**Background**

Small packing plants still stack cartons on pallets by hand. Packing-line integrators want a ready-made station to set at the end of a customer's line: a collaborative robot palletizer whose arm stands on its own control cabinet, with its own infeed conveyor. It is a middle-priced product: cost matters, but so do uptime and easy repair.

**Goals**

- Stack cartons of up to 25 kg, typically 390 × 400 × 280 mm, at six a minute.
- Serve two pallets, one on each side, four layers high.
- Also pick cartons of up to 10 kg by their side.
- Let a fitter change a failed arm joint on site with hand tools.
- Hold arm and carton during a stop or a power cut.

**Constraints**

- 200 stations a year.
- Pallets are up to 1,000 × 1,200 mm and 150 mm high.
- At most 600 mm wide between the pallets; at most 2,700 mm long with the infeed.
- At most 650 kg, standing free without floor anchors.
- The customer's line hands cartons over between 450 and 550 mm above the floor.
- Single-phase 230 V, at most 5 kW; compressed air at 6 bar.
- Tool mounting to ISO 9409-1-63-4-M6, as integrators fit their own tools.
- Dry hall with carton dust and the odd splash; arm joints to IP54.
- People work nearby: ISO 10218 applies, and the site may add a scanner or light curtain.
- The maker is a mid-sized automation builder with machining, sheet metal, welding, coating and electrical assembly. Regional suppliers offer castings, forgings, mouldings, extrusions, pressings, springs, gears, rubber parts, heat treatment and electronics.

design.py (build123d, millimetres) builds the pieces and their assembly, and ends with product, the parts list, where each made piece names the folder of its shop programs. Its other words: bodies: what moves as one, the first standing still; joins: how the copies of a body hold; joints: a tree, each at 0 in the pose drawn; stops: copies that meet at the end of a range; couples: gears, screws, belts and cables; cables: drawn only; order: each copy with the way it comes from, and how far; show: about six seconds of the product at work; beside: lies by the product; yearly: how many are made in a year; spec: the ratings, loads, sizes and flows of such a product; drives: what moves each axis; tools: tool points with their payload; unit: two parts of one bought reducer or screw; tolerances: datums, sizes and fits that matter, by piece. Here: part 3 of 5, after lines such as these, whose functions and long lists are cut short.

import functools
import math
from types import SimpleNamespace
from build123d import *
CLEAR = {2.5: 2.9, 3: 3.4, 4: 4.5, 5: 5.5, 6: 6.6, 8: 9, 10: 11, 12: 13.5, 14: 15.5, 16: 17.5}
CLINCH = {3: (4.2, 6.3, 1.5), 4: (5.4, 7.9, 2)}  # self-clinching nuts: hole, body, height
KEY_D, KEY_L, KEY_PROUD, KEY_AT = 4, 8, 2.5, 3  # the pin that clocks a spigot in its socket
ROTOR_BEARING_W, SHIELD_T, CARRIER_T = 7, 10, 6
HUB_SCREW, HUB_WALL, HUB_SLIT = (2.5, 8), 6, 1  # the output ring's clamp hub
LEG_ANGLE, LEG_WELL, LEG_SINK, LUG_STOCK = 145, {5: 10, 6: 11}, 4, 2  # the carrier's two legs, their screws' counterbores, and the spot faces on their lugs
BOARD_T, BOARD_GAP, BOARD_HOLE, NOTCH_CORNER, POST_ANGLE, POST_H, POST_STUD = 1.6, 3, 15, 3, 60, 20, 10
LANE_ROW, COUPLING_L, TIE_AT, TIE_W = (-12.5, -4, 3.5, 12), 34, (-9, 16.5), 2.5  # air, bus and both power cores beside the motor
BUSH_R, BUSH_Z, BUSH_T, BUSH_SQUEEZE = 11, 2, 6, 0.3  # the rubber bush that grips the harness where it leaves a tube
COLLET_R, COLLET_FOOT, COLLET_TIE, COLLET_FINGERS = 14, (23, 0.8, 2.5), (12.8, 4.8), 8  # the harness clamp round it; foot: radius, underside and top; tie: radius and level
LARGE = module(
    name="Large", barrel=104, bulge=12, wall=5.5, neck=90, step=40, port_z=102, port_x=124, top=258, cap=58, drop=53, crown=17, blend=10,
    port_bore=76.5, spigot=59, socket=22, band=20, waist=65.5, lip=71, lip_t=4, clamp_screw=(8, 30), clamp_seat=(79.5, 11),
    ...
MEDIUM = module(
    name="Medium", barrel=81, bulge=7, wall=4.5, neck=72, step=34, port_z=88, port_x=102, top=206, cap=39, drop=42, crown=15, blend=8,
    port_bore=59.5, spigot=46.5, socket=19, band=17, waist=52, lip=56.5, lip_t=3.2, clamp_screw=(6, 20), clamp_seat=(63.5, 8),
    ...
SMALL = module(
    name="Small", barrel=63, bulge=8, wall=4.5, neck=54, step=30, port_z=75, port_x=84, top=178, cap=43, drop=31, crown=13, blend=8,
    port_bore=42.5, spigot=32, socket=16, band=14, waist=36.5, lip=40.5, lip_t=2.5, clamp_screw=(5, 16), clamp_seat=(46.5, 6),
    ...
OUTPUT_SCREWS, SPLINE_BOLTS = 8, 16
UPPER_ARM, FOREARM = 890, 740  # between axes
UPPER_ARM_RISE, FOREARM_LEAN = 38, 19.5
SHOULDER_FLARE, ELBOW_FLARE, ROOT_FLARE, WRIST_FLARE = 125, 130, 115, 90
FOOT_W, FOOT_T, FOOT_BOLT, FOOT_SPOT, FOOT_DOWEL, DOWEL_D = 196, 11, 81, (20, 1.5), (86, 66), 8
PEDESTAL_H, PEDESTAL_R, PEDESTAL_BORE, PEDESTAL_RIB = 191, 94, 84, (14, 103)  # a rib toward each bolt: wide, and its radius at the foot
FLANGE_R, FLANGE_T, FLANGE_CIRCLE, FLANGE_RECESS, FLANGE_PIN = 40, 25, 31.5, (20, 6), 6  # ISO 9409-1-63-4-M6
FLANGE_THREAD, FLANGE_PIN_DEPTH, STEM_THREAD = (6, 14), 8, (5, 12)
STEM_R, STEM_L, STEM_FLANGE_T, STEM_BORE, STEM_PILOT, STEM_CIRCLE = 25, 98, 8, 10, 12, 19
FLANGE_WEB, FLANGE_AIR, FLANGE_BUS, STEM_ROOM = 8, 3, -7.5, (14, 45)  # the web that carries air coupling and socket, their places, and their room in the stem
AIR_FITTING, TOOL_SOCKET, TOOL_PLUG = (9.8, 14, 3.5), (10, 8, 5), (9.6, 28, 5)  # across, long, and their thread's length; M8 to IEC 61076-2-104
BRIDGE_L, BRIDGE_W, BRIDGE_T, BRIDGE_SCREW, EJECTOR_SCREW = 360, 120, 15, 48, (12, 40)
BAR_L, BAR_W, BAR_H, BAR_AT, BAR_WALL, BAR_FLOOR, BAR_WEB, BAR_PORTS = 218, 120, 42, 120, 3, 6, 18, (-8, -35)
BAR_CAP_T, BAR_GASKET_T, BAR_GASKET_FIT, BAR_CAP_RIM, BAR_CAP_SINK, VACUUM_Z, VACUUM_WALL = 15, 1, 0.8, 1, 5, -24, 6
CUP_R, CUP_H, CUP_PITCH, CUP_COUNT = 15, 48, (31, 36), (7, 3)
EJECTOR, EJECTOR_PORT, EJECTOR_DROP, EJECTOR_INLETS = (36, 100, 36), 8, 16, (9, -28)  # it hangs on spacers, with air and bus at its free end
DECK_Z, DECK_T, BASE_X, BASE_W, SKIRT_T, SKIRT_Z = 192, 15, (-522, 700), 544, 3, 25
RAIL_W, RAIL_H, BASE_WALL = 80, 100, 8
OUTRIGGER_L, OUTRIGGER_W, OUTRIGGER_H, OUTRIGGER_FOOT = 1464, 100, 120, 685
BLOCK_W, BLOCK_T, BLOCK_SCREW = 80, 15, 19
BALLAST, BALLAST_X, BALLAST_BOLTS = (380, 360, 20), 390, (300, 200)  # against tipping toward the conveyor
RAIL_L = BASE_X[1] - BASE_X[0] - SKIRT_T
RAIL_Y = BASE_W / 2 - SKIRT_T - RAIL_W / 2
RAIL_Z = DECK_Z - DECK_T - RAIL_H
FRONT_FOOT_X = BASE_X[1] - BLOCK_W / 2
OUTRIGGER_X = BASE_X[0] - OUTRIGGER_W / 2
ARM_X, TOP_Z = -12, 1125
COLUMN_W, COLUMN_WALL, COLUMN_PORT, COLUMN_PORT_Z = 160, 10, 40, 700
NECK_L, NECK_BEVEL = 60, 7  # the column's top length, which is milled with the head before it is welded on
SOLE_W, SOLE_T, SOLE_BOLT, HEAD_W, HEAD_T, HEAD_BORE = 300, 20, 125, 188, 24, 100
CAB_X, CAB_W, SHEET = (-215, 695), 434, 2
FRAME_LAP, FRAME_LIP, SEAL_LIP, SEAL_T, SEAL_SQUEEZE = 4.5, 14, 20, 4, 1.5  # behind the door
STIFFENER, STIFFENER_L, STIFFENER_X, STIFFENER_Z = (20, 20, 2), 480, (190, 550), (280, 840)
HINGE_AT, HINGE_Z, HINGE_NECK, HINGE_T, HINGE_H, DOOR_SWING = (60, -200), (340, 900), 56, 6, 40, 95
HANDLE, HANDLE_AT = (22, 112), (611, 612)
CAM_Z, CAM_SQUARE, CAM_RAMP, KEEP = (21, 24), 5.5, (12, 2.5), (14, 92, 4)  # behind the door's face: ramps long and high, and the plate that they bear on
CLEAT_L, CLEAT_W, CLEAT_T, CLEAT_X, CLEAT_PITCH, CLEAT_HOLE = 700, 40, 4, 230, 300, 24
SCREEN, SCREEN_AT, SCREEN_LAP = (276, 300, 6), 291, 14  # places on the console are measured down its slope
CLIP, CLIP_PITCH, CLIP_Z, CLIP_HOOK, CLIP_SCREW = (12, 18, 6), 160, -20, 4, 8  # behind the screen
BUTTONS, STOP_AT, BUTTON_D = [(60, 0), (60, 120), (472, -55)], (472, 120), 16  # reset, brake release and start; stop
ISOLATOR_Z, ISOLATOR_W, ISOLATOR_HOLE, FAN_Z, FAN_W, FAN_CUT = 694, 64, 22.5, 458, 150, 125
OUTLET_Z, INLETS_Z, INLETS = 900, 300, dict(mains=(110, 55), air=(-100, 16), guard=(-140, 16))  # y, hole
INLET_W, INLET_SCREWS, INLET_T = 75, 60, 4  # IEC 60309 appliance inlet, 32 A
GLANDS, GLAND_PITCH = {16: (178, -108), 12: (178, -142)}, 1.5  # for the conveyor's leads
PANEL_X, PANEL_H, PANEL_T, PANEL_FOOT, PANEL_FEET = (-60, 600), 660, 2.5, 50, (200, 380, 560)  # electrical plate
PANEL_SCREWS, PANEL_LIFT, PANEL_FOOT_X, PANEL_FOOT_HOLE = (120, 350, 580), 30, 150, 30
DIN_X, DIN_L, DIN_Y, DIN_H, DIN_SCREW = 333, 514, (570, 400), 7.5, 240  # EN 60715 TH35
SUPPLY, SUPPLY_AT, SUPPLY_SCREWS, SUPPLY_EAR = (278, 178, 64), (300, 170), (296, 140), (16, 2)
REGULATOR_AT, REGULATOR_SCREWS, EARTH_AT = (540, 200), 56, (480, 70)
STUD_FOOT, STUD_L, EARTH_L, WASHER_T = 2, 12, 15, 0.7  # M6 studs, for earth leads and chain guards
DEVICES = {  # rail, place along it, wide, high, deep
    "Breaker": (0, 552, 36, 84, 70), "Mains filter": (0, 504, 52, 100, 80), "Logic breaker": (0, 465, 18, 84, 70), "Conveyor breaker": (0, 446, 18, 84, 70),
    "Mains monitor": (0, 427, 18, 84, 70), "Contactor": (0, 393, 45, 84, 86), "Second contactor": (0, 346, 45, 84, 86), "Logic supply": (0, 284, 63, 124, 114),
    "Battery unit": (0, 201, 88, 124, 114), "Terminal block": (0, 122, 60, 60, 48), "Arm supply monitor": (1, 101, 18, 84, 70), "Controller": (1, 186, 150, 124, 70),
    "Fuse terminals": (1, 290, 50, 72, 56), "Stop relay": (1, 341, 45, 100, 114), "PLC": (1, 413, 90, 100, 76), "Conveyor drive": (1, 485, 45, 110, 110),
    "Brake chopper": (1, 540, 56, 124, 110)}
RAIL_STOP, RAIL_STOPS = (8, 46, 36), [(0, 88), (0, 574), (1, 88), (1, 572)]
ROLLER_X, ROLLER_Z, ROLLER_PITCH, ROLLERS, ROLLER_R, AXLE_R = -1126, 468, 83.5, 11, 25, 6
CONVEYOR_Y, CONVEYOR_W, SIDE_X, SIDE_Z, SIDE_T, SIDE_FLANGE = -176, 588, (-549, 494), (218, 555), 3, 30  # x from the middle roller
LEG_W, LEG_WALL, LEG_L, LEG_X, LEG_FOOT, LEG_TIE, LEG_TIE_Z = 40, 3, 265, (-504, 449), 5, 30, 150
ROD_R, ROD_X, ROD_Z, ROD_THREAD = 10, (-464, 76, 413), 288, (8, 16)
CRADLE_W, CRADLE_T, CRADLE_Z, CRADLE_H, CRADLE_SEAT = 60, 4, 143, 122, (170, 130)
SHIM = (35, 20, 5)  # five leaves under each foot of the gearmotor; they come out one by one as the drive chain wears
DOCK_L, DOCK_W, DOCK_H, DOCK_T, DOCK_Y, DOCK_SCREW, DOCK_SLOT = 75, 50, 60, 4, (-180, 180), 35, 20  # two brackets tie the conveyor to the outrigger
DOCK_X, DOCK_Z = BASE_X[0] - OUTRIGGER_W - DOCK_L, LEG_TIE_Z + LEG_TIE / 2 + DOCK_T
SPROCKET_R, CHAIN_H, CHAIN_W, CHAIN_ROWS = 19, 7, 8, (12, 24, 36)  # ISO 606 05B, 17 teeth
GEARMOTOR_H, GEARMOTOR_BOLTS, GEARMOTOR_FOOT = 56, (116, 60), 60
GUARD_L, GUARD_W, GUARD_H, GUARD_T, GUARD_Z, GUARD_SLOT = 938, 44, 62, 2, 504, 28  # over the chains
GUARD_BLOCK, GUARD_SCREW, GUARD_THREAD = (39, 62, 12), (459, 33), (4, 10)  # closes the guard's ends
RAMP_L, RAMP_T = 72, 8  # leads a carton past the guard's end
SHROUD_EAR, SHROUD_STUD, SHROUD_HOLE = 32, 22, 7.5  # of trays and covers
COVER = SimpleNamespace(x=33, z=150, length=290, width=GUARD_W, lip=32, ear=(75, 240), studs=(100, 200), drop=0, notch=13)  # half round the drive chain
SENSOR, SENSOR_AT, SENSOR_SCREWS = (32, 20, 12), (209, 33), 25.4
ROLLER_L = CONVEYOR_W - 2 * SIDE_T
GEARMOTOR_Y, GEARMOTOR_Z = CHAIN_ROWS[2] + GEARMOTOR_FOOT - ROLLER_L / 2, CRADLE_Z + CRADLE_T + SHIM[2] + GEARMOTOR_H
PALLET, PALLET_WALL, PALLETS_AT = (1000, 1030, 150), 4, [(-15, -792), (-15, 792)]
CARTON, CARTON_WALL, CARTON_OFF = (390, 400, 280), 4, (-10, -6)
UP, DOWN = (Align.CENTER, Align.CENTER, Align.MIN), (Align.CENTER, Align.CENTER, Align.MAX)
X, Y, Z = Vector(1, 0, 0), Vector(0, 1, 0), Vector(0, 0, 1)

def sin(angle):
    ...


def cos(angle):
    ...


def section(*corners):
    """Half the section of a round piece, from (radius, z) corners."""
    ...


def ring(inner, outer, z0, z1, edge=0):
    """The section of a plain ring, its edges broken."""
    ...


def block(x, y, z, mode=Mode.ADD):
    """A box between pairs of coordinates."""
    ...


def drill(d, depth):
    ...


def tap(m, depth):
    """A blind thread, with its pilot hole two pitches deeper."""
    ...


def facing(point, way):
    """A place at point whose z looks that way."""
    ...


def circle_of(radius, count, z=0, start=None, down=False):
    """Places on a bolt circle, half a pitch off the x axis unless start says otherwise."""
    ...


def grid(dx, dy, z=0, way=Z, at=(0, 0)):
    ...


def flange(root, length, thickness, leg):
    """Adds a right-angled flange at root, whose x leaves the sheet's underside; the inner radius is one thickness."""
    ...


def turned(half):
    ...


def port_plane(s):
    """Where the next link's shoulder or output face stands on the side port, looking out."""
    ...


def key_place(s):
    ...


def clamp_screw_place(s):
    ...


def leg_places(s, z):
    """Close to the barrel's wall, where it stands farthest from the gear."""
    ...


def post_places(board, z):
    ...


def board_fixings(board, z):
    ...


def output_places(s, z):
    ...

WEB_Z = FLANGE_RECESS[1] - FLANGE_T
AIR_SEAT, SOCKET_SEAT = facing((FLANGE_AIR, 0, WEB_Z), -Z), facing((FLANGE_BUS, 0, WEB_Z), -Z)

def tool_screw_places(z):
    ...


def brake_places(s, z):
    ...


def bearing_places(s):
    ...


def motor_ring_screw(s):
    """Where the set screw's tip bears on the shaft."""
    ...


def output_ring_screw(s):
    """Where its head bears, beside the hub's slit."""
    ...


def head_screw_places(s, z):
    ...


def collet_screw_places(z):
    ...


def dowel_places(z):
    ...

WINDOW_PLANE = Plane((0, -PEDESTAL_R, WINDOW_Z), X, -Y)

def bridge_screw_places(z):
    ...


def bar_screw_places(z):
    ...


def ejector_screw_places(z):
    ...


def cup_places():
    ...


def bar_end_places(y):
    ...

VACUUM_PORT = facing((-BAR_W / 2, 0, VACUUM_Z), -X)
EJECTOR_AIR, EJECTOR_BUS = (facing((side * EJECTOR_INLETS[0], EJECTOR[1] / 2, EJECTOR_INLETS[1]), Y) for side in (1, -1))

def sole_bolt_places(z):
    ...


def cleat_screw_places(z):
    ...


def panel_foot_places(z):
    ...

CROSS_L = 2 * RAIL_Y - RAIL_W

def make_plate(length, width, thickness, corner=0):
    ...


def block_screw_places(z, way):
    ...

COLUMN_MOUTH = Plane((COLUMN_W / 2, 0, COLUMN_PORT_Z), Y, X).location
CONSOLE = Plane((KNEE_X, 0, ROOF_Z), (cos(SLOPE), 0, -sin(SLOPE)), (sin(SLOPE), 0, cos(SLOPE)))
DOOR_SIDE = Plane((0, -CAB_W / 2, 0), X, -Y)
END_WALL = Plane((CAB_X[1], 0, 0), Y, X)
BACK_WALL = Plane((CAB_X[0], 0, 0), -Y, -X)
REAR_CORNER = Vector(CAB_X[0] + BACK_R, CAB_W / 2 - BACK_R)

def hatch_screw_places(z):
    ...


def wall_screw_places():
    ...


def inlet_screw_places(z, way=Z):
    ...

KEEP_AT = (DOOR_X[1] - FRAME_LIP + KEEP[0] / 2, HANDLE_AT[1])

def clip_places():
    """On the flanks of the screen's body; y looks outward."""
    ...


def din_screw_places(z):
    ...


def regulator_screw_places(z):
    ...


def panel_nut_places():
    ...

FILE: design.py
def make_din_rail():
    with BuildPart() as rail:
        block((-DIN_L / 2, DIN_L / 2), (-13.5, 13.5), (0, DIN_H))
        block((-DIN_L / 2, DIN_L / 2), (-17.5, 17.5), (DIN_H - 1, DIN_H))
        block((-DIN_L / 2, DIN_L / 2), (-12.5, 12.5), (1, DIN_H), mode=Mode.SUBTRACT)
        with Locations((-DIN_SCREW, 0, 1), (DIN_SCREW, 0, 1)):
            drill(5.2, 1)
    return rail.part


def make_device(width, height, depth):
    """A device that hooks behind the lips of its rail, with a terminal step above and below."""
    with BuildPart() as device:
        block((-width / 2, width / 2), (-height / 2, height / 2), (-4, depth - 15))
        block((-width / 2, width / 2), (16 - height / 2, height / 2 - 16), (0, depth))
        block((-width / 2, width / 2), (-17.5, 17.5), (-1, 0), mode=Mode.SUBTRACT)
        block((-width / 2, width / 2), (-15.5, 15.5), (-4, 0), mode=Mode.SUBTRACT)
    return device.part


def make_arm_supply():
    with BuildPart() as supply:
        Box(*SUPPLY, align=UP)
        Box(SUPPLY[0] + 2 * SUPPLY_EAR[0], SUPPLY[1], SUPPLY_EAR[1], align=UP)
        with Locations(*grid(*SUPPLY_SCREWS, SUPPLY_EAR[1])):
            drill(CLEAR[5], SUPPLY_EAR[1])
        with Locations((0, 0, SUPPLY[2])), GridLocations(14, 0, 12, 1):
            Box(5, 110, 2, align=DOWN, mode=Mode.SUBTRACT)
    return supply.part


def make_regulator():
    with BuildPart() as regulator:
        block((-36, 36), (-10, 10), (0, 3))
        block((-20, 20), (-20, 20), (0, 48))
        with Locations(facing((0, -15, 27), Y)):
            Cylinder(17, 150)
        with Locations((0, 0, 48)):
            Cylinder(19, 16, align=UP)
        with Locations((-REGULATOR_SCREWS / 2, 0, 3), (REGULATOR_SCREWS / 2, 0, 3)):
            drill(CLEAR[4], 3)
    return regulator.part


def make_weld_stud():
    return turned(section((0, 0), (7, 0), (7, STUD_FOOT), (3, STUD_FOOT), (3, STUD_L, 0.5), (0, STUD_L)))


def make_toothed_washer():
    with BuildPart() as washer:
        revolve(ring(3.2, 5.5, 0, WASHER_T), Axis.Z)
        with PolarLocations(5.5, 12):
            Box(2, 0.8, WASHER_T, align=UP, mode=Mode.SUBTRACT)
    return washer.part


# ---------------------------------------------------------------- conveyor
def roller_xs():
    return [(k - (ROLLERS - 1) / 2) * ROLLER_PITCH for k in range(ROLLERS)]


def side_holes():
    return [(x, ROLLER_Z) for x in roller_xs()] + [(x, ROD_Z) for x in ROD_X]


def make_far_side():
    """Its outside is z = 0; the flanges turn inward."""
    t = SIDE_T
    x0, x1, z0, z1 = SIDE_X[0] + 2 * t, SIDE_X[1] - 2 * t, SIDE_Z[0], SIDE_Z[1] - 2 * t
    with BuildPart() as side:
        block((x0, x1), (z0, z1), (0, t))
        flange(Plane(((x0 + x1) / 2, z1, 0), Y, Z), x1 - x0, t, SIDE_FLANGE)
        flange(Plane((x0, (z0 + z1) / 2, 0), -X, Z), z1 - z0, t, SIDE_FLANGE)
        flange(Plane((x1, (z0 + z1) / 2, 0), X, Z), z1 - z0, t, SIDE_FLANGE)
        with Locations(*[(x, z, t) for x, z in side_holes()]):
            drill(CLEAR[8], t)
    return side.part


def make_near_side():
    with BuildPart() as side:
        add(make_far_side())
        mirror(about=Plane.YZ, mode=Mode.REPLACE)
    return side.part


def make_leg_foot():
    with BuildPart() as foot:
        add(make_plate(LEG_W, LEG_W, LEG_FOOT, 2 * LEG_WALL))
        add(make_plate(LEG_W - 2 * LEG_WALL + 0.06, LEG_W - 2 * LEG_WALL + 0.06, LEG_FOOT + 18, LEG_WALL))
    return foot.part


def rod_ends():
    return [Pos(0, 0, ROLLER_L), facing((0, 0, 0), -Z)]


def make_tapped_rod(radius):
    """A tie rod, or a roller's axle."""
    with BuildPart() as rod:
        Cylinder(radius, ROLLER_L, align=UP)
        with Locations(*rod_ends()):
            tap(*ROD_THREAD)
    return rod.part


def gearmotor_bolt_places(z, way=Z):
    """On the cradle, whose y runs across the conveyor."""
    return grid(*GEARMOTOR_BOLTS, z, way, at=(0, GEARMOTOR_Y))


def cradle_outline(length):
    """A strap across the conveyor that widens under the gearmotor."""
    with BuildSketch() as outline:
        Rectangle(CRADLE_W, length)
        with Locations((0, GEARMOTOR_Y)):
            RectangleRounded(*CRADLE_SEAT, 4)
        with Locations(*gearmotor_bolt_places(0)):
            Circle(CLEAR[8] / 2, mode=Mode.SUBTRACT)
    return outline.sketch


def make_cradle():
    half = ROLLER_L / 2 - 2 * CRADLE_T
    with BuildPart() as cradle:
        extrude(cradle_outline(2 * half), amount=CRADLE_T)
        for way in (Y, -Y):
            flange(Plane(way * half, way, Z), CRADLE_W, CRADLE_T, CRADLE_H)
    return cradle.part


def sprocket(z):
    with Locations((0, 0, z)):
        Cylinder(SPROCKET_R, CHAIN_W - 2)


def make_roller(rows):
    with BuildPart() as roller:
        start = CHAIN_ROWS[-1] + 10
        revolve(section((0, 2), (13, 2), (13, start), (ROLLER_R, start, 1), (ROLLER_R, ROLLER_L - 2, 1), (0, ROLLER_L - 2)), Axis.Z)
        for z in CHAIN_ROWS[:rows]:
            sprocket(z)
        revolve(ring(AXLE_R, ROLLER_R - 1.5, start + 20, ROLLER_L - 22), Axis.Z, mode=Mode.SUBTRACT)
        Cylinder(AXLE_R + 0.05, ROLLER_L, align=UP, mode=Mode.SUBTRACT)
    return roller.part


def make_chain(centres):
    """Drawn as a band on the sprockets' root circles"""
    with BuildPart() as chain:
        with BuildSketch(), Locations((centres / 2, 0)):
            SlotCenterToCenter(centres, 2 * (SPROCKET_R + CHAIN_H))
            SlotCenterToCenter(centres, 2 * SPROCKET_R, mode=Mode.SUBTRACT)
        extrude(amount=CHAIN_W / 2, both=True)
    return chain.part


def make_gearmotor():
    """Its shaft lies on z, its sprocket at z = 0, and its foot toward -x."""
    with BuildPart() as motor:
        block((-45, 45), (-45, 45), (20, 100))
        fillet(motor.edges().filter_by(Axis.Z), 8)
        block((-GEARMOTOR_H, 8 - GEARMOTOR_H), (-68, 68), (20, 100))
        block((-GEARMOTOR_H, 0), (-35, 35), (20, 100))
        revolve(section((0, 100), (44, 100), (44, 235, 4), (0, 235)), Axis.Z)
        with Locations((0, 0, 60)):
            drill(15.1, 40)
        with Locations(Plane((8 - GEARMOTOR_H, 0, GEARMOTOR_FOOT), Y, X)), Locations(*grid(*GEARMOTOR_BOLTS)):
            drill(CLEAR[8], 8)
    return motor.part


def make_gearmotor_shaft():
    with BuildPart() as shaft:
        revolve(section((0, -5), (7.5, -5), (7.5, 59.9), (0, 59.9)), Axis.Z)
        sprocket(0)
    return shaft.part


def guard_screw_places(z, way=Z):
    return [facing((side * GUARD_SCREW[0], GUARD_SCREW[1], z), way) for side in (-1, 1)]


def sensor_screw_places(z, way=Z):
    """On the guard, which lies on its back."""
    return [facing((side * SENSOR_SCREWS / 2 - SENSOR_AT[0], SENSOR_AT[1], z), way) for side in (-1, 1)]


def make_chain_guard():
    """Its top is z = 0; the flange hangs between chains and rollers, slotted for their hubs."""
    t = GUARD_T
    with BuildPart() as guard:
        block((-GUARD_L / 2, GUARD_L / 2), (1, GUARD_W - 2 * t), (0, t))
        flange(Plane((0, GUARD_W - 2 * t, 0), Y, Z), GUARD_L, t, GUARD_H)
        with BuildSketch(Plane.XZ.offset(-GUARD_W)), Locations(*[(x, GUARD_Z - ROLLER_Z + GUARD_H / 2) for x in roller_xs()]):
            SlotCenterToCenter(GUARD_H, GUARD_SLOT, rotation=90)
        extrude(amount=t, mode=Mode.SUBTRACT)
        with Locations(*guard_screw_places(t)):
            drill(CLEAR[5], t)
        with Locations(*sensor_screw_places(t)):
            drill(CLINCH[3][0], t)
    return guard.part


BLOCK_EDGE = facing((GUARD_SCREW[1] - GUARD_BLOCK[0] / 2, GUARD_BLOCK[1] / 2, GUARD_BLOCK[2] / 2), Y)


def make_guard_block():
    with BuildPart() as guard_block:
        add(make_plate(*GUARD_BLOCK))
        with Locations(BLOCK_EDGE):
            tap(*GUARD_THREAD)
    return guard_block.part


def shroud_stud_places(s, y):
    return [facing((x, y, GUARD_T - SHROUD_STUD), Y) for x in s.studs]


def stud_hole(s, mode=Mode.ADD):
    """A tray's is a slot, in which it drops clear of the rollers before it comes off."""
    if s.drop:
        with Locations((0, s.drop / 2)):
            SlotCenterToCenter(s.drop, SHROUD_HOLE, rotation=90, mode=mode)
    else:
        Circle(SHROUD_HOLE / 2, mode=mode)


def make_shroud(s):
    """Stands off the near side, which is y = 0, by an ear on two weld studs; a lip closes its free edge."""
    t = GUARD_T
    near, far = STUD_FOOT + 2 * t, s.width - 2 * t
    with BuildPart() as shroud:
        block((0, s.length), (near, far), (0, t))
        flange(Plane((sum(s.ear) / 2, near, t), -Y, -Z), s.ear[1] - s.ear[0], t, SHROUD_EAR)
        flange(Plane((s.length / 2, far, 0), Y, Z), s.length, t, s.lip)
        with BuildSketch(Plane.XZ.offset(-STUD_FOOT)), Locations(*[(x, t - SHROUD_STUD) for x in s.studs]):
            stud_hole(s)
        extrude(amount=-t, mode=Mode.SUBTRACT)
    return shroud.part


def make_right_chain_cover():
    with BuildPart() as cover:
        add(make_shroud(COVER))
        with Locations(facing((GEARMOTOR_Z - COVER.z, COVER.width, COVER.x), Y)):
            drill(2 * COVER.notch, GUARD_T)
    return cover.part


def make_left_chain_cover():
    with BuildPart() as cover:
        add(make_right_chain_cover())
        mirror(about=Plane.YZ, mode=Mode.REPLACE)
    return cover.part


def make_carton_ramp():
    """Runs from behind the side's end flange to just past the guard's edge."""
    with BuildPart() as ramp:
        with BuildSketch():
            Polygon((0, 0), (RAMP_L, 0), (RAMP_L, GUARD_W + 1), (0, SIDE_FLANGE - SIDE_T - 1), align=None)
        extrude(amount=RAMP_T)
    return ramp.part


def make_shim_pack():
    with BuildPart() as pack:
        add(make_plate(*SHIM, 3))
        with BuildSketch(), Locations((SHIM[0] / 2, 0)):
            SlotCenterToCenter(SHIM[0], CLEAR[8])
        extrude(amount=SHIM[2], mode=Mode.SUBTRACT)
    return pack.part


DOCK_HOLE = ROLLER_X + LEG_X[1] - DOCK_X


def make_dock_bracket():
    """It lies on its back; the slot in its flange takes up the levelling of the base."""
    t = DOCK_T
    with BuildPart() as bracket:
        block((0, DOCK_L - 2 * t), (-DOCK_W / 2, DOCK_W / 2), (0, t))
        flange(Plane((DOCK_L - 2 * t, 0, 0), X, Z), DOCK_W, t, DOCK_H)
        with Locations((DOCK_HOLE, 0, t)):
            drill(CLEAR[8], t)
        with BuildSketch(Plane.YZ.offset(DOCK_L)), Locations((0, DOCK_SCREW)):
            SlotCenterToCenter(DOCK_SLOT, CLEAR[8], rotation=90)
        extrude(amount=-t, mode=Mode.SUBTRACT)
    return bracket.part


def make_carton_sensor():
    """It looks along y; its screws lie on the x axis."""
    width, depth, height = SENSOR
    with BuildPart() as sensor:
        block((-width / 2, width / 2), (6 - depth, 6), (0, height))
        with Locations(facing((0, 6, height / 2), Y)):
            Cylinder(5, 2, align=UP)
        with Locations((0, 0, height)), GridLocations(SENSOR_SCREWS, 0, 2, 1):
            drill(3.2, height)
    return sensor.part


# ---------------------------------------------------------------- what it works on
def pallet_body(inset):
    length, width, height = PALLET
    with BuildPart() as body:
        with Locations((0, 0, inset)):
            add(make_plate(length - 2 * inset, width - 2 * inset, height - 2 * inset, 18 - inset))
        chamfer(body.edges().group_by(Axis.Z)[-1], 4)
        with GridLocations(0, 440, 1, 2):
            Box(length, 250 + 2 * inset, 116 + inset, align=UP, mode=Mode.SUBTRACT)
        with Locations((0, 0, 30 - inset)), GridLocations(490, 0, 2, 1):
            Box(208 + 2 * inset, width, 85 + 2 * inset, align=UP, mode=Mode.SUBTRACT)
    return body.part


def make_pallet():
    """Blow-moulded, and so hollow."""
    with BuildPart() as pallet:
        add(pallet_body(0))
        add(pallet_body(PALLET_WALL), mode=Mode.SUBTRACT)
    return pallet.part


def make_carton():
    with BuildPart() as carton:
        Box(CARTON[1], CARTON[0], CARTON[2], align=DOWN)
        chamfer(carton.edges(), 2)
        with Locations((0, 0, -CARTON_WALL)):
            Box(*[side - 2 * CARTON_WALL for side in (CARTON[1], CARTON[0], CARTON[2])], align=DOWN, mode=Mode.SUBTRACT)
    return carton.part


# ---------------------------------------------------------------- where each copy stands, what joins it, and in which order
# The arm's and the gripper's screws and the base's bolts go in with medium thread lock; those in the ABS caps go in dry.
# A gear set's sixteen bolts are tightened crosswise in three steps while its motor turns slowly; flexspline and wave generator then run out 0.03 at most to the circular spline.
PLACES, BODIES, JOINS, ORDER = {}, {"station": []}, [], []
AT = {}


def stand(piece, body, *places):
    """Enters copies of a piece on a body, and gives their names."""
    names = []
    for place in places:
        place = place.location if isinstance(place, Plane) else place
        PLACES.setdefault(piece, []).append(place)
        names.append(f"{piece}-{len(PLACES[piece])}")
        AT[names[-1]] = place
    BODIES.setdefault(body, []).extend(names)
    return names


def join(how, ones, others):
    JOINS.extend([one, other, how] for one in ones for other in others)


def join_pairs(how, ones, others):
    JOINS.extend([one, other, how] for one, other in zip(ones, others))


def xyz(vector):
    return [round(v, 5) + 0 for v in Vector(vector)]


def put(names, way=None, travel=150):
    return [{"put": names, "from": xyz(way), "travel": travel} if way else {"put": names}]


def each(names, way, travel=150):
    return [step for name in names for step in put([name], way, travel)]


def along_own_axis(names, travel=60, sign=1):
    """Screws, nuts and the like come along their own z; those that look the same way go in together."""
    rows = {}
    for name in names:
        rows.setdefault(tuple(xyz(Plane(AT[name]).z_dir * sign)), []).append(name)
    return [step for way, row in rows.items() for step in put(row, Vector(way), travel)]


def in_place(names, how):
    return [{"put": [name], "in_place": how} for name in names]


def group(name, steps):
    ORDER.append({"group": name, "steps": steps})
    return ["@" + name]


def on(frame, places):
    frame = frame.location if isinstance(frame, Plane) else frame
    return [frame * place for place in places]


def screw_name(head, size):
    return f"{head} screw M{size[0]}x{size[1]}"


def clinch(m, sheet, places):
    nuts = stand(f"Clinch nut M{m}", "station", *places)
    join("press", nuts, sheet)
    return along_own_axis(nuts, 40)


def earth_nut(body, seat):
    """Toothed washer and nut that hold a lead's lug on its stud."""
    return along_own_axis(stand("Toothed washer", body, seat), 60) + along_own_axis(stand("Nut M6", body, seat * Pos(0, 0, WASHER_T)), 60)


def earth_point(body, sheet, point, way):
    stud = stand("Weld stud", body, facing(point, way))
    join("weld", stud, sheet)
    return put(stud, way, 60) + earth_nut(body, facing(point + way * STUD_FOOT, way))


# the chain of axes
UPPER_WAY, FORE_WAY = Vector(-cos(UPPER_ARM_RISE), 0, sin(UPPER_ARM_RISE)), Vector(-sin(FOREARM_LEAN), 0, -cos(FOREARM_LEAN))
A1 = Plane((ARM_X, 0, TOP_Z + PEDESTAL_H), -Y, Z)
A2 = Plane(A1.from_local_coords((LARGE.port_x, 0, LARGE.port_z)), UPPER_WAY, -Y)
A3 = Plane(A2.origin - Y * (LARGE.port_z - MEDIUM.port_z) + UPPER_WAY * UPPER_ARM, -UPPER_WAY, -Y)

A4 = Plane(A3.origin + Y * MEDIUM.port_x + FORE_WAY * MEDIUM.port_z, -Y, -FORE_WAY)
A5 = Plane(A4.origin + FORE_WAY * (FOREARM - MEDIUM.port_z) - Y * SMALL.port_z, -FORE_WAY, Y)
A6 = Plane(A5.origin - Y * SMALL.port_x - Z * SMALL.port_z, Y, Z)
AXES = [SimpleNamespace(name=name, size=size, at=at, case=case, output=output, range=turn, speed=speed, axis=axis) for name, size, at, case, output, axis, turn, speed in (
    ("base", LARGE, A1, "turret", "station", Z, (-210, 210), 80),
    ("shoulder", LARGE, A2, "upper arm", "turret", Y, (90 - UPPER_ARM_RISE - 125, 90 - UPPER_ARM_RISE + 125), 80),
    ("elbow", MEDIUM, A3, "upper arm", "elbow link", Y, (90 + UPPER_ARM_RISE - FOREARM_LEAN - 160, 90 + UPPER_ARM_RISE - FOREARM_LEAN + 160), 120),
    ("forearm roll", MEDIUM, A4, "elbow link", "forearm", -FORE_WAY, (-180, 180), 112),
    ("wrist pitch", SMALL, A5, "forearm", "wrist", Y, (-180, 180), 132),
    ("tool turn", SMALL, A6, "wrist", "tool", Z, (-210, 210), 180))]
LINKS = ["station", "turret", "upper arm", "elbow link", "forearm", "wrist", "tool"]


def lane_side(j):
    """The elbow faces the shoulder, so that its row of cables lies the other way round."""
    return -1 if j.name == "elbow" else 1


def lane_size(j):
    """The size of the joint that is fed by the harness in this one's lane."""
    return MEDIUM if j.name == "shoulder" else j.size


def tube_harness(j):
    """Which bush grips the harness in a joint's tube, and the axes of its bundle, which are those of the port that the tube leads to."""
    if j.output == "tool":
        return "Tool", j.at.x_dir, j.at.y_dir
    if j.output == "station":
        return "Large", Y, -X
    ported = next(other for other in AXES if other.case == j.output)
    return "Large" if j.size is LARGE else "Medium", ported.at.y_dir, ported.at.z_dir


def lay_harness_clamp(body, seat, size, across, along):
    """The steps that screw a clamp to its seat, and those that close it on the harness."""
    clamp, screws = stand("Harness clamp", body, seat), stand("Countersunk screw M3x8", body, *on(seat, collet_screw_places(COLLET_FOOT[2])))
    bush = stand(f"{size} harness bush", body, Plane(seat.offset(BUSH_Z + BUSH_T / 2).origin, across, across.cross(along)).offset(-BUSH_T / 2))
    tie = stand("Clamp tie", body, seat)
    join("press", bush, clamp)
    join("tie", tie, clamp)
    return put(clamp, seat.z_dir, 20) + put(screws, seat.z_dir, 20), put(bush, seat.z_dir, 40) + in_place(tie, "tied")


def key_pin(s, socket, body, spigot):
    pin = stand(f"Dowel {KEY_D}x{KEY_L}", body, *on(socket, [key_place(s) * Pos(0, 0, KEY_PROUD - KEY_L)]))
    join("press", pin, spigot)
    return along_own_axis(pin, 20)


def lay_module(j, socket):
    """One joint module, built aside as its output, its rotor and its motor, then closed up to the board; the output is clocked to its socket."""
    s, z, rotor = j.size, j.at.z_dir, j.name + " rotor"

    def common(piece, body, places):
        return stand(piece, body, *on(socket if body == j.output else j.at, places))

    def own(piece, body, *places):
        return common(f"{s.name} {piece}", body, places or [Location()])

    outer, inner = own("main bearing outer ring", j.case), own("main bearing inner ring", j.output)
    seal, o_ring = own("lip seal", j.case), own("O-ring", j.case, Pos(0, 0, 4))
    j.flange = common("Tool flange", j.output, [Location()]) if j.output == "tool" else own("output flange", j.output)
    tube, j.cup = own("cable tube", j.output), own("flexspline", j.output)
    output_screws = common(screw_name("Cap", s.output), j.output, output_places(s, s.bearing_z + s.boss_t))
    v_ring = own("V-ring", j.output)
    join("press", seal, outer)
    join("press", v_ring, tube)
    join("glue", tube, j.flange)
    wired = j.flange
    if j.output == "tool":  # socket and fitting go in with their leads, which part under the cap
        fitting, bus = common("Air fitting", j.output, [Pos(FLANGE_AIR, 0, WEB_Z + FLANGE_WEB)]), common("Tool socket", j.output, [SOCKET_SEAT])
        wired = group("tool flange", put(j.flange) + put(fitting, z, 30) + put(bus, -z, 30))
    output = group(j.name + " output", put(outer + inner) + put(seal, -z, 30) + in_place(o_ring, "opened") + put(tube, z, 60) + put(wired, -z, 40) + put(j.cup, z, 240)
                   + put(output_screws, z, 140) + put(v_ring, z, 180) + (key_pin(s, socket, j.output, j.flange) if j.output != "tool" else []))

    shaft, j.rotor = own("rotor shaft", rotor), own("rotor", rotor)
    ball_in, ball_out = own("rotor bearing inner ring", rotor, *bearing_places(s)), own("rotor bearing outer ring", j.case, *bearing_places(s))
    join("glue", j.rotor, shaft)
    join("press", ball_in, shaft)
    spindle = group(rotor, put(shaft) + put(j.rotor, z, 110) + put([ball_in[1], ball_out[1]], z, 60))

    can, j.stator, spring, shield = own("motor can", j.case), own("stator", j.case), own("wave spring", j.case), own("end shield", j.case)
    brake, disc, motor_ring, j.cam = own("brake", j.case), own("brake disc", rotor), own("motor encoder ring", rotor), own("wave generator", rotor)
    brake_screws = common(screw_name("Cap", s.brake_screw), j.case, brake_places(s, s.ring_z))
    ring_screw, snap_ring = common("Set screw M3x10", rotor, [motor_ring_screw(s) * Pos(0, 0, 10)]), own("snap ring", j.case)
    join("glue", j.stator, can)
    join("press", ball_out[:1], can)  # into the warmed can; the rear ring slides under its spring
    join("press", j.cam + disc, shaft)
    located = put([ball_in[0], ball_out[0]], z, 80) + put(snap_ring, z, 80)  # a sleeve backs the inner ring while the shaft is pressed through it
    motor = group(j.name + " motor", put(can) + located + put(j.stator, z, 80) + put(spindle, z, 130) + put(spring, z, 70) + put(shield, z, 60) + put(brake + disc, z, 50)
                  + put(brake_screws, z, 70) + put(motor_ring, z, 30) + along_own_axis(ring_screw, 20) + put(j.cam, -z, 50))

    carrier, head = own("board carrier", j.case, Pos(0, 0, s.carrier_z)), own("encoder read head", j.case)
    head_screws = common("Button screw M3x10", j.case, head_screw_places(s, s.carrier_z + CARRIER_T))
    pad = common(f"{s.board.name} thermal pad", j.case, [Pos(*s.board.pad_at, s.board_z - BOARD_GAP)])
    tail_in, tail_out = own("tail bearing inner ring", j.output), own("tail bearing outer ring", j.case)
    join("glue", pad + tail_out, carrier)
    clamp, bush = lay_harness_clamp(j.case, j.at.offset(s.carrier_z + CARRIER_T), *tube_harness(j))
    shelf = group(j.name + " carrier", put(carrier) + put(tail_in + tail_out, z, 20) + put(head, -z, 20) + put(head_screws, z, 20) + clamp + put(pad, z, 20))

    j.housing, spline = own("housing", j.case), own("circular spline", j.case)
    bolts = common(screw_name("Cap", s.bolt), j.case, circle_of(s.bolt_circle, SPLINE_BOLTS, s.can_z + s.can_flange))
    output_ring, tube_screw = stand(f"{s.name} output encoder ring", j.output, j.at), stand(screw_name("Cap", HUB_SCREW), j.output, *on(j.at, [output_ring_screw(s)]))
    join("clamp", output_ring, tube)
    legs = common("Long carrier leg" if s is LARGE else "Short carrier leg", j.case, leg_places(s, s.lug_z))
    leg_screws = common(screw_name("Cap", s.leg_screw), j.case, leg_places(s, s.carrier_z + CARRIER_T - LEG_SINK))
    spacers, posts = common("Board spacer", j.case, board_fixings(s.board, s.board_z - BOARD_GAP)), common("Cap post", j.case, post_places(s.board, s.post_z))
    board, anchor = common(f"{s.board.name} drive board", j.case, [Pos(0, 0, s.board_z)]), common("Button screw M3x10", j.case, [Pos(*s.board.anchor, s.post_z)])
    gasket, cap, cap_screws = own("cap gasket", j.case), own("cap", j.case), common("Button screw M3x6", j.case, post_places(s.board, s.well_z))
    join("glue", gasket, j.housing)
    j.module = group(j.name + " module", put(j.housing) + put(output, -z, 260) + put(spline, z, 170) + put(motor, z, 170) + put(bolts, z, 220) + put(output_ring, z, 60)
                     + along_own_axis(tube_screw, 20) + put(legs, z, 90) + put(shelf, z, 60) + put(leg_screws, z, 110) + put(spacers, z, 40) + put(board, z, 40)
                     + put(posts + anchor, z, 60) + put(gasket, z, 140))

    air, _, *cores = [Pos(s.lane, lane_side(j) * y, s.carrier_z - 3) for y in LANE_ROW]
    couplings = common("Air union", j.case, [air]) + common("Large power coupling" if lane_size(j) is LARGE else "Medium power coupling", j.case, cores)
    tie = common("Cable tie", j.case, [Pos(s.lane, 0, s.carrier_z)])
    join("tie", tie, carrier)
    aside = xyz(j.at.x_dir * 1.5)
    j.closing = [{"put": [name], "path": [aside, xyz(z * 100)]} for name in couplings] + in_place(tie, "tied") + bush + put(cap, z, 140) + put(cap_screws, z, 50)


def fasten(s, socket, body):
    """The cone clamp and the band of a socket that looks along its z."""
    places = on(socket, [Pos(0, 0, s.joint_z) * Rot(0, 0, turn) for turn in (0, 180)])
    halves, screws = stand(f"{s.name} clamp half", body, *places), stand(screw_name("Cap", s.clamp_screw), body, *[place * clamp_screw_place(s) for place in places])
    steps = [step for half in halves for step in put([half], Plane(AT[half]).y_dir, s.neck)]
    return steps + along_own_axis(screws, s.neck) + in_place(stand(f"{s.name} band", body, socket), "opened")


def port(j):
    return Plane(j.at.location * port_plane(j.size).location)


def lay_link(name, body, ends, tube):
    """A tube butt-welded between two finished ends, on a turning fixture that holds both lips and keys; the beads are dressed flush before painting.

    The seams lie 90 mm and more from the fits. What the welds leave in length and twist is measured on the finished arm and entered in its controller.
    """
    first, last = (stand(piece, body, at) for piece, at, _ in ends)
    middle, way = stand(name.capitalize() + " tube", body, tube), tube.z_dir
    join("weld", middle, first + last)
    pins = [step for end, (_, at, spigot) in zip((first, last), ends) if spigot for step in key_pin(spigot, at, body, end)]
    return group(name, put(first) + put(middle, way, 40) + put(last, way, 40) + pins)


def lay_arm():
    base, shoulder, elbow, roll, pitch, turn = AXES
    for j, socket in zip(AXES, (A1, port(base), port(roll), A4, port(turn), A6)):
        lay_module(j, socket)
    root = Plane(A4.location * Rot(180, 0, 0))
    upper_arm = lay_link("upper arm", "upper arm", [("Upper arm shoulder end", port(shoulder), LARGE), ("Upper arm elbow end", port(elbow), MEDIUM)], port(shoulder).offset(SHOULDER_FLARE))
    forearm = lay_link("forearm", "forearm", [("Forearm root", root, None), ("Forearm wrist end", port(pitch), SMALL)], root.offset(MEDIUM.band + ROOT_FLARE))
    return (put(base.module, Z) + fasten(LARGE, A1, "station")
            + put(shoulder.module, -Y) + fasten(LARGE, port(base), "turret")
            + put(upper_arm, UPPER_WAY) + fasten(LARGE, port(shoulder), "upper arm")
            + put(elbow.module, UPPER_WAY) + fasten(MEDIUM, port(elbow), "upper arm")
            + put(roll.module, Y) + fasten(MEDIUM, port(roll), "elbow link")
            + put(forearm, FORE_WAY, 60) + fasten(MEDIUM, A4, "forearm")
            + put(pitch.module, FORE_WAY, 60) + fasten(SMALL, port(pitch), "forearm")
            + put(turn.module, -Y) + fasten(SMALL, port(turn), "wrist")
            + [step for j in AXES for step in j.closing])


FLANGE_FACE = A6.offset(-FLANGE_T)
UNDER_BRIDGE = FLANGE_FACE.offset(-STEM_L - BRIDGE_T)
BARS = [UNDER_BRIDGE.location * Rot(0, 0, turn) * Pos(BAR_AT, 0) for turn in (0, 180)]
EJECTOR_AT, TOOL_PLUG_AT = UNDER_BRIDGE.offset(-EJECTOR_DROP).location, A6.location * SOCKET_SEAT * Pos(0, 0, TOOL_SOCKET[1])
TOOL_POINT = UNDER_BRIDGE.origin - Z * (BAR_H + CUP_H)


def lay_gripper():
    pin = stand("Dowel 6x16", "tool", FLANGE_FACE.location * Pos(FLANGE_CIRCLE, 0, -FLANGE_PIN_DEPTH))
    join("press", pin, AXES[-1].flange)
    steps = put(pin, -Z, 30) + put(stand("Air fitting", "tool", A6.location * AIR_SEAT), -Z, 30) + put(stand("Tool plug", "tool", TOOL_PLUG_AT), -Z, 30)
    steps += put(stand("Stem", "tool", FLANGE_FACE), -Z, 60)
    steps += put(stand("Cap screw M6x20", "tool", *on(FLANGE_FACE, tool_screw_places(-STEM_FLANGE_T))), -Z, 110)
    steps += put(stand("Bridge", "tool", UNDER_BRIDGE), -Z, 40)
    steps += put(stand("Countersunk screw M5x25", "tool", *on(UNDER_BRIDGE, bridge_screw_places(0))), -Z, 50)
    steps += put(stand("Ejector spacer", "tool", *on(UNDER_BRIDGE, ejector_screw_places(0))), -Z, 40) + put(stand("Ejector", "tool", EJECTOR_AT), -Z, 40)
    steps += put(stand("Cap screw M4x60", "tool", *on(EJECTOR_AT, ejector_screw_places(-EJECTOR[2]))), -Z, 80) + along_own_axis(stand("Ejector plug", "tool", EJECTOR_AT * EJECTOR_BUS), 30)
    for k, bar in enumerate(BARS):
        ends = [Plane((0, side * BAR_L / 2, 0), X * -side, Y * side) for side in (-1, 1)]
        own = put(stand("Cup bar", "tool", bar))
        own += along_own_axis(stand("Bar gasket", "tool", *on(bar, [end.location for end in ends])), 20)
        own += along_own_axis(stand("Bar end cap", "tool", *on(bar, [end.offset(BAR_GASKET_FIT).location for end in ends])), 30)
        reach = BAR_L / 2 + BAR_GASKET_FIT + BAR_CAP_T - BAR_CAP_SINK
        own += along_own_axis(stand("Cap screw M4x20", "tool", *on(bar, bar_end_places(reach) + bar_end_places(-reach))), 40)
        own += along_own_axis(stand("Push-in fitting", "tool", bar * VACUUM_PORT), 20) + put(stand("Suction cup", "tool", *on(bar, cup_places())), -Z, 70)
        steps += put(group(f"cup bar {k + 1}", own), -Z, 60)
    steps += put(stand("Countersunk screw M6x25", "tool", *on(UNDER_BRIDGE, bar_screw_places(BRIDGE_T))), Z, 40)
    return steps


DECK_EARTH = Vector(600, -60, DECK_Z)


def lay_base():
    deck = stand("Deck", "station", Pos(0, 0, DECK_Z - DECK_T))
    middle = RAIL_Z + RAIL_H / 2
    rail_frames = [Plane((BASE_X[0], side * RAIL_Y, middle), Y, X) for side in (-1, 1)]
    rails = stand("Base rail", "station", *rail_frames)
    crosses = stand("Cross member", "station", *[Plane((x, CROSS_L / 2, middle), X, -Y) for x in (ARM_X - 70, ARM_X + 70, BASE_X[0] + RAIL_L - RAIL_W / 2)])
    across = Plane((OUTRIGGER_X, OUTRIGGER_L / 2, DECK_Z - OUTRIGGER_H / 2), X, -Y)
    outrigger = stand("Outrigger", "station", across)
    lids = stand("Outrigger lid", "station", across.offset(-SKIRT_T), across.offset(OUTRIGGER_L))
    skirts = stand("Skirt", "station", *[Plane((sum(BASE_X) / 2, side * (BASE_W / 2 - SKIRT_T), (SKIRT_Z + DECK_Z - DECK_T) / 2), X * -side, Y * side) for side in (-1, 1)])
    front = stand("Base front", "station", Plane((BASE_X[1] - SKIRT_T, 0, 0), Y, X))
    join("weld", deck, rails + crosses + outrigger + skirts + front)
    join("weld", rails, crosses + outrigger)
    join("weld", lids, outrigger)
    join_pairs("weld", skirts, rails)
    steps = put(deck) + put(rails, -Z) + put(crosses, -Z) + put(outrigger, -X) + put(lids[:1], Y) + put(lids[1:], -Y) + along_own_axis(skirts) + put(front, X)

    seats = ([Pos(FRONT_FOOT_X, side * RAIL_Y, RAIL_Z - BLOCK_T) for side in (-1, 1)]
             + [Pos(OUTRIGGER_X, side * OUTRIGGER_FOOT, DECK_Z - OUTRIGGER_H - BLOCK_T) * Rot(0, 0, 90) for side in (-1, 1)])
    steps += put(stand("Foot block", "station", *seats), -Z)
    steps += put(stand("Countersunk screw M8x25", "station", *[place for seat in seats for place in on(seat, block_screw_places(0, -Z))]), -Z)
    for k, seat in enumerate(seats):
        floor, nut = Pos(seat.position.X, seat.position.Y), stand("Thin nut M16", "station", seat * Pos(0, 0, -8))
        foot = stand("Levelling foot", "station", floor) + stand("Foot pad", "station", floor)
        steps += put(group(f"foot {k + 1}", put(foot) + put(nut, Z)), -Z)
    steps += each(stand("Ballast plate", "station", *[Pos(BALLAST_X, 0, DECK_Z - DECK_T - k * BALLAST[2]) for k in (1, 2)]), -Z)
    under = DECK_Z - DECK_T - 2 * BALLAST[2]
    steps += put(stand("Cap screw M12x55", "station", *grid(*BALLAST_BOLTS, under, -Z, at=(BALLAST_X, 0))), -Z)
    for m, at in GLANDS.items():
        steps += put(stand(f"Gland M{m}", "station", Pos(*at, DECK_Z)), Z, 40)
    return put(group("base", steps + earth_point("station", deck, DECK_EARTH, Z)))


def lay_column():
    sole, column = stand("Column sole", "station", Pos(ARM_X, 0, DECK_Z)), stand("Column", "station", Pos(ARM_X, 0, DECK_Z + SOLE_T))
    neck, head = stand("Column neck", "station", Pos(ARM_X, 0, TOP_Z - HEAD_T - NECK_L)), stand("Column head", "station", Pos(ARM_X, 0, TOP_Z - HEAD_T))
    join("weld", neck, head)
    join("weld", column, sole + neck)
    top = group("column top", put(neck) + put(head, Z))
    steps = put(group("column", put(sole) + put(column, Z) + put(top, Z)), Z)
    mouth = Plane(AT[column[0]] * COLUMN_MOUTH)
    clamp, bush = lay_harness_clamp("station", mouth, "Large", Y, Z)
    return steps + put(stand("Cap screw M12x35", "station", *on(Pos(ARM_X, 0), sole_bolt_places(DECK_Z + SOLE_T))), Z, 60) + clamp + bush


def lay_pedestal():
    dowels = stand("Dowel 8x20", "station", *on(Pos(ARM_X, 0), dowel_places(TOP_Z - 12)))
    pedestal, grommet = stand("Pedestal", "station", Pos(ARM_X, 0, TOP_Z)), stand("Window grommet", "station", Pos(ARM_X, 0, TOP_Z) * WINDOW_PLANE.location)
    join("press", dowels, ["Column head-1"])
    join("press", grommet, pedestal)
    return (put(dowels, Z, 40) + put(pedestal, Z) + put(grommet, -Y, 40)
            + put(stand("Cap screw M12x35", "station", *grid(2 * FOOT_BOLT, 2 * FOOT_BOLT, TOP_Z + FOOT_T - FOOT_SPOT[1], at=(ARM_X, 0))), Z))


PANEL = Plane((0, COLUMN_W / 2, DECK_Z), X, -Y)


def rail_place(rail, x):
    return PANEL.location * Pos(x, DIN_Y[rail], DIN_H)


def lay_electrics():
    plate, stud = stand("Electrical plate", "station", PANEL), stand("Clinch stud M6x15", "station", PANEL.location * Pos(*EARTH_AT, -PANEL_T))
    join("press", stud, plate)
    steps = put(plate) + clinch(4, plate, on(PANEL, [facing(place.position - Z * PANEL_T, -Z) for place in panel_nut_places()]))
    steps += put(stud, Y, 40) + earth_nut("station", PANEL.location * Pos(*EARTH_AT))
    rails = stand("DIN rail", "station", *on(PANEL, [Pos(DIN_X, y) for y in DIN_Y]))
    steps += put(rails, -Y) + put(stand("Button screw M4x8", "station", *on(PANEL, din_screw_places(1))), -Y)
    steps += put(stand("Arm supply", "station", PANEL.location * Pos(*SUPPLY_AT)), -Y)
    steps += put(stand("Button screw M4x8", "station", *on(PANEL, grid(*SUPPLY_SCREWS, SUPPLY_EAR[1], at=SUPPLY_AT))), -Y)
    steps += put(stand("Filter regulator", "station", PANEL.location * Pos(*REGULATOR_AT)), -Y)
    steps += put(stand("Button screw M4x8", "station", *on(PANEL, regulator_screw_places(3))), -Y)
    for rail, x, width, name in sorted([(*entry[:3], name) for name, entry in DEVICES.items()] + [(*at, RAIL_STOP[0], "Rail stop") for at in RAIL_STOPS]):
        device = stand(name, "station", rail_place(rail, x))
        join("clamp", device, [rails[rail]])
        steps += put(device, X, DIN_X + DIN_L / 2 - x + width)
    steps = put(group("electrical plate", steps), Y + Z)
    steps += put(stand("Thread lock screw M8x16", "station", *on(PANEL, [facing((ARM_X, y, -PANEL_T), -Z) for y in PANEL_SCREWS])), Y)
    return steps + put(stand("Thread lock screw M8x16", "station", *panel_foot_places(DECK_Z + PANEL_T)), Z, 30)


LATCH = DOOR_SIDE.location * Pos(*HANDLE_AT)
EARTH_Z = 420
DOOR_EARTH, WALL_EARTH, REAR_EARTH = Vector(240, SHEET - CAB_W / 2, EARTH_Z), Vector(-20, SHEET - CAB_W / 2, EARTH_Z), Vector(CAB_X[0], -130, EARTH_Z)


def lay_cabinet():
    wall, roof, console = (stand(piece, "station", Location()) for piece in ("Cabinet wall", "Cabinet roof", "Console"))
    rear = stand("Rear corner", "station", Location(), Pos(REAR_CORNER.X, -REAR_CORNER.Y) * Rot(0, 0, 90) * Pos(-REAR_CORNER))
    front = stand("Near front corner", "station", Location()) + stand("Far front corner", "station", Location())
    cleat = stand("Near cleat", "station", Pos(CLEAT_X, SHEET - CAB_W / 2, DECK_Z))
    keep = stand("Latch keep", "station", DOOR_SIDE.location * Pos(*KEEP_AT, -2 * SHEET - KEEP[2]))
    hinges = [Pos(*HINGE_AT, z) for z in HINGE_Z]
    brackets, arms = stand("Hinge bracket", "station", *hinges), stand("Hinge arm", "door", *hinges)
    door, seal = stand("Door", "door", DOOR_SIDE.offset(-SHEET)), stand("Door seal", "station", DOOR_SIDE.offset(-SHEET - SEAL_T))
    handle, latch = stand("Door handle", "door", LATCH), stand("Door latch", "latch", LATCH)
    frame, behind = stand("Door frame", "station", DOOR_SIDE.offset(-2 * SHEET)), SHEET + STIFFENER[0] / 2 - CAB_W / 2
    stiffeners = stand("Door stiffener", "door", *[Pos(x, behind, (sum(STIFFENER_Z) - STIFFENER_L) / 2) for x in STIFFENER_X],
                       *[Plane(((sum(STIFFENER_X) - STIFFENER_L) / 2, behind, z), Y, X) for z in STIFFENER_Z])
    join("weld", wall, roof + console + cleat + brackets + frame)
    join("weld", roof, console + rear)
    join("weld", console, front)
    join("weld", frame, keep)
    join("weld", door, arms + stiffeners)
    join("glue", seal, frame)
    join("clamp", handle, door)
    leaf = group("door leaf", put(door) + put(stiffeners, Y) + earth_point("door", door, DOOR_EARTH, Y))
    steps = put(wall) + clinch(4, wall, on(BACK_WALL, [facing(place.position, -Z) for place in hatch_screw_places(-SHEET)])) + put(cleat, -Z) + put(frame, Y, 60) + put(keep, Y, 60)
    steps += put([brackets[0], arms[0]], Y, 80) + put([brackets[1], arms[1]], Y, 80) + put(leaf, -Y) + earth_point("station", wall, WALL_EARTH, Y)
    steps += put(roof, Z) + put(console, CONSOLE.z_dir) + put(rear, Z) + put(front, X + Z) + in_place(seal, "opened")  # cut from the roll and laid round the frame
    steps += put(handle + latch, -Y, 50) + put(stand("Latch cam", "latch", LATCH), Y, 40)
    steps += put(stand("Button screw M4x8", "latch", LATCH * facing((0, 0, -CAM_Z[1]), -Z)), Y, 40)

    normal = CONSOLE.z_dir
    screen, fan = stand("Touch screen", "station", CONSOLE.location * Pos(SCREEN_AT, 0)), stand("Filter fan", "station", END_WALL.location * Pos(0, FAN_Z))
    buttons = stand("Push button", "station", *on(CONSOLE, [Pos(*at) for at in BUTTONS])) + stand("Stop button", "station", CONSOLE.location * Pos(*STOP_AT))
    nuts = stand("Thin nut M16x1", "station", *on(CONSOLE, [Pos(*at, -SHEET - 8) for at in (*BUTTONS, STOP_AT)]))
    dial = END_WALL.location * Pos(0, ISOLATOR_Z)
    plate, knob, switch = stand("Isolator plate", "station", dial), stand("Isolator knob", "station", dial * Pos(0, 0, 7)), stand("Isolator", "station", dial * Pos(0, 0, -SHEET - 6))
    ring_nut = stand("Lock nut M22", "station", dial * Pos(0, 0, -SHEET - 5))
    clips = stand("Screen clip", "station", *on(AT[screen[0]], clip_places()))
    clip_screws = stand("Cap screw M4x20", "station", *[AT[clip] * facing((0, CLIP_SCREW, -CLIP_Z - SHEET - 20), -Z) for clip in clips])
    join("clamp", screen, console + clips)
    join("clamp", fan, wall)
    steps += put(screen, normal) + [{"put": [clip], "path": [xyz(Plane(AT[clip]).y_dir * 10), xyz(normal * -80)]} for clip in clips] + put(clip_screws, -normal, 60)
    steps += put(buttons, normal) + put(nuts, -normal, 50) + put(fan, X) + put(plate, X) + put(knob, X) + put(ring_nut, -X, 30) + put(switch, -X, 60)
    near, far = cleat_screw_places(DECK_Z + CLEAT_T)[:3], cleat_screw_places(DECK_Z + CLEAT_T)[3:]
    steps = (put(stand("Far cleat", "station", Pos(CLEAT_X, CAB_W / 2 - SHEET, DECK_Z) * Rot(0, 0, 180)), Z) + put(stand("Thread lock screw M8x16", "station", *far), Z, 40)
             + put(group("cabinet shell", steps), Z, 1000) + put(stand("Thread lock screw M6x10", "station", *wall_screw_places()), Y, 40))
    for screw in stand("Thread lock screw M8x16", "station", *near):  # these lie just inside the door and the hatch
        steps.append({"put": [screw], "path": [[0, 0, 70], [0, 60, 0], [CAB_X[0] - 50 - AT[screw].position.X, 0, 0]]})

    panel, outlet = stand("Rear panel", "station", BACK_WALL), stand("Outlet grille", "station", BACK_WALL.location * Pos(0, OUTLET_Z, SHEET))
    join("clamp", outlet, panel)
    strip = stand("Rear panel seal", "station", BACK_WALL)
    join("glue", strip, panel)
    mains, air, guard = (BACK_WALL.location * Pos(-y, INLETS_Z, SHEET) for y, _ in INLETS.values())
    own = put(panel) + put(strip, X, 40) + clinch(4, panel, on(BACK_WALL, inlet_screw_places(0, -Z))) + earth_point("station", panel, REAR_EARTH, X) + put(outlet, -X)
    own += put(stand("Mains inlet", "station", mains), -X) + put(stand("Button screw M4x8", "station", *on(BACK_WALL, inlet_screw_places(SHEET + INLET_T))), -X, 80)
    own += put(stand("Air inlet", "station", air) + stand("Guard socket", "station", guard), -X)
    own += put(stand("Thin nut M16x1", "station", *[at * Pos(0, 0, -SHEET - 8) for at in (air, guard)]), X)
    return steps + put(group("rear panel", own), -X, 80) + put(stand("Button screw M4x8", "station", *on(BACK_WALL, hatch_screw_places(SHEET))), -X, 40)


INSIDE_Y = CONVEYOR_Y - ROLLER_L / 2
DRIVEN = ROLLERS // 2
GEARMOTOR = Plane((ROLLER_X, INSIDE_Y + CHAIN_ROWS[2], GEARMOTOR_Z), Z, Y)
GUARD = Plane((ROLLER_X, INSIDE_Y, GUARD_Z), -X, -Z)
SENSOR_PLACE, CONVEYOR_EARTH = Pos(ROLLER_X + SENSOR_AT[0], INSIDE_Y + SENSOR_AT[1], GUARD_Z), Vector(ROLLER_X - 120, INSIDE_Y, 250)
ROLLER_TUBES = []


def side_screws(holes):
    places = [facing((ROLLER_X + x, CONVEYOR_Y + side * CONVEYOR_W / 2, z), Y * side) for side in (-1, 1) for x, z in holes]
    return along_own_axis(stand("Thread lock screw M8x16", "station", *places), 40)
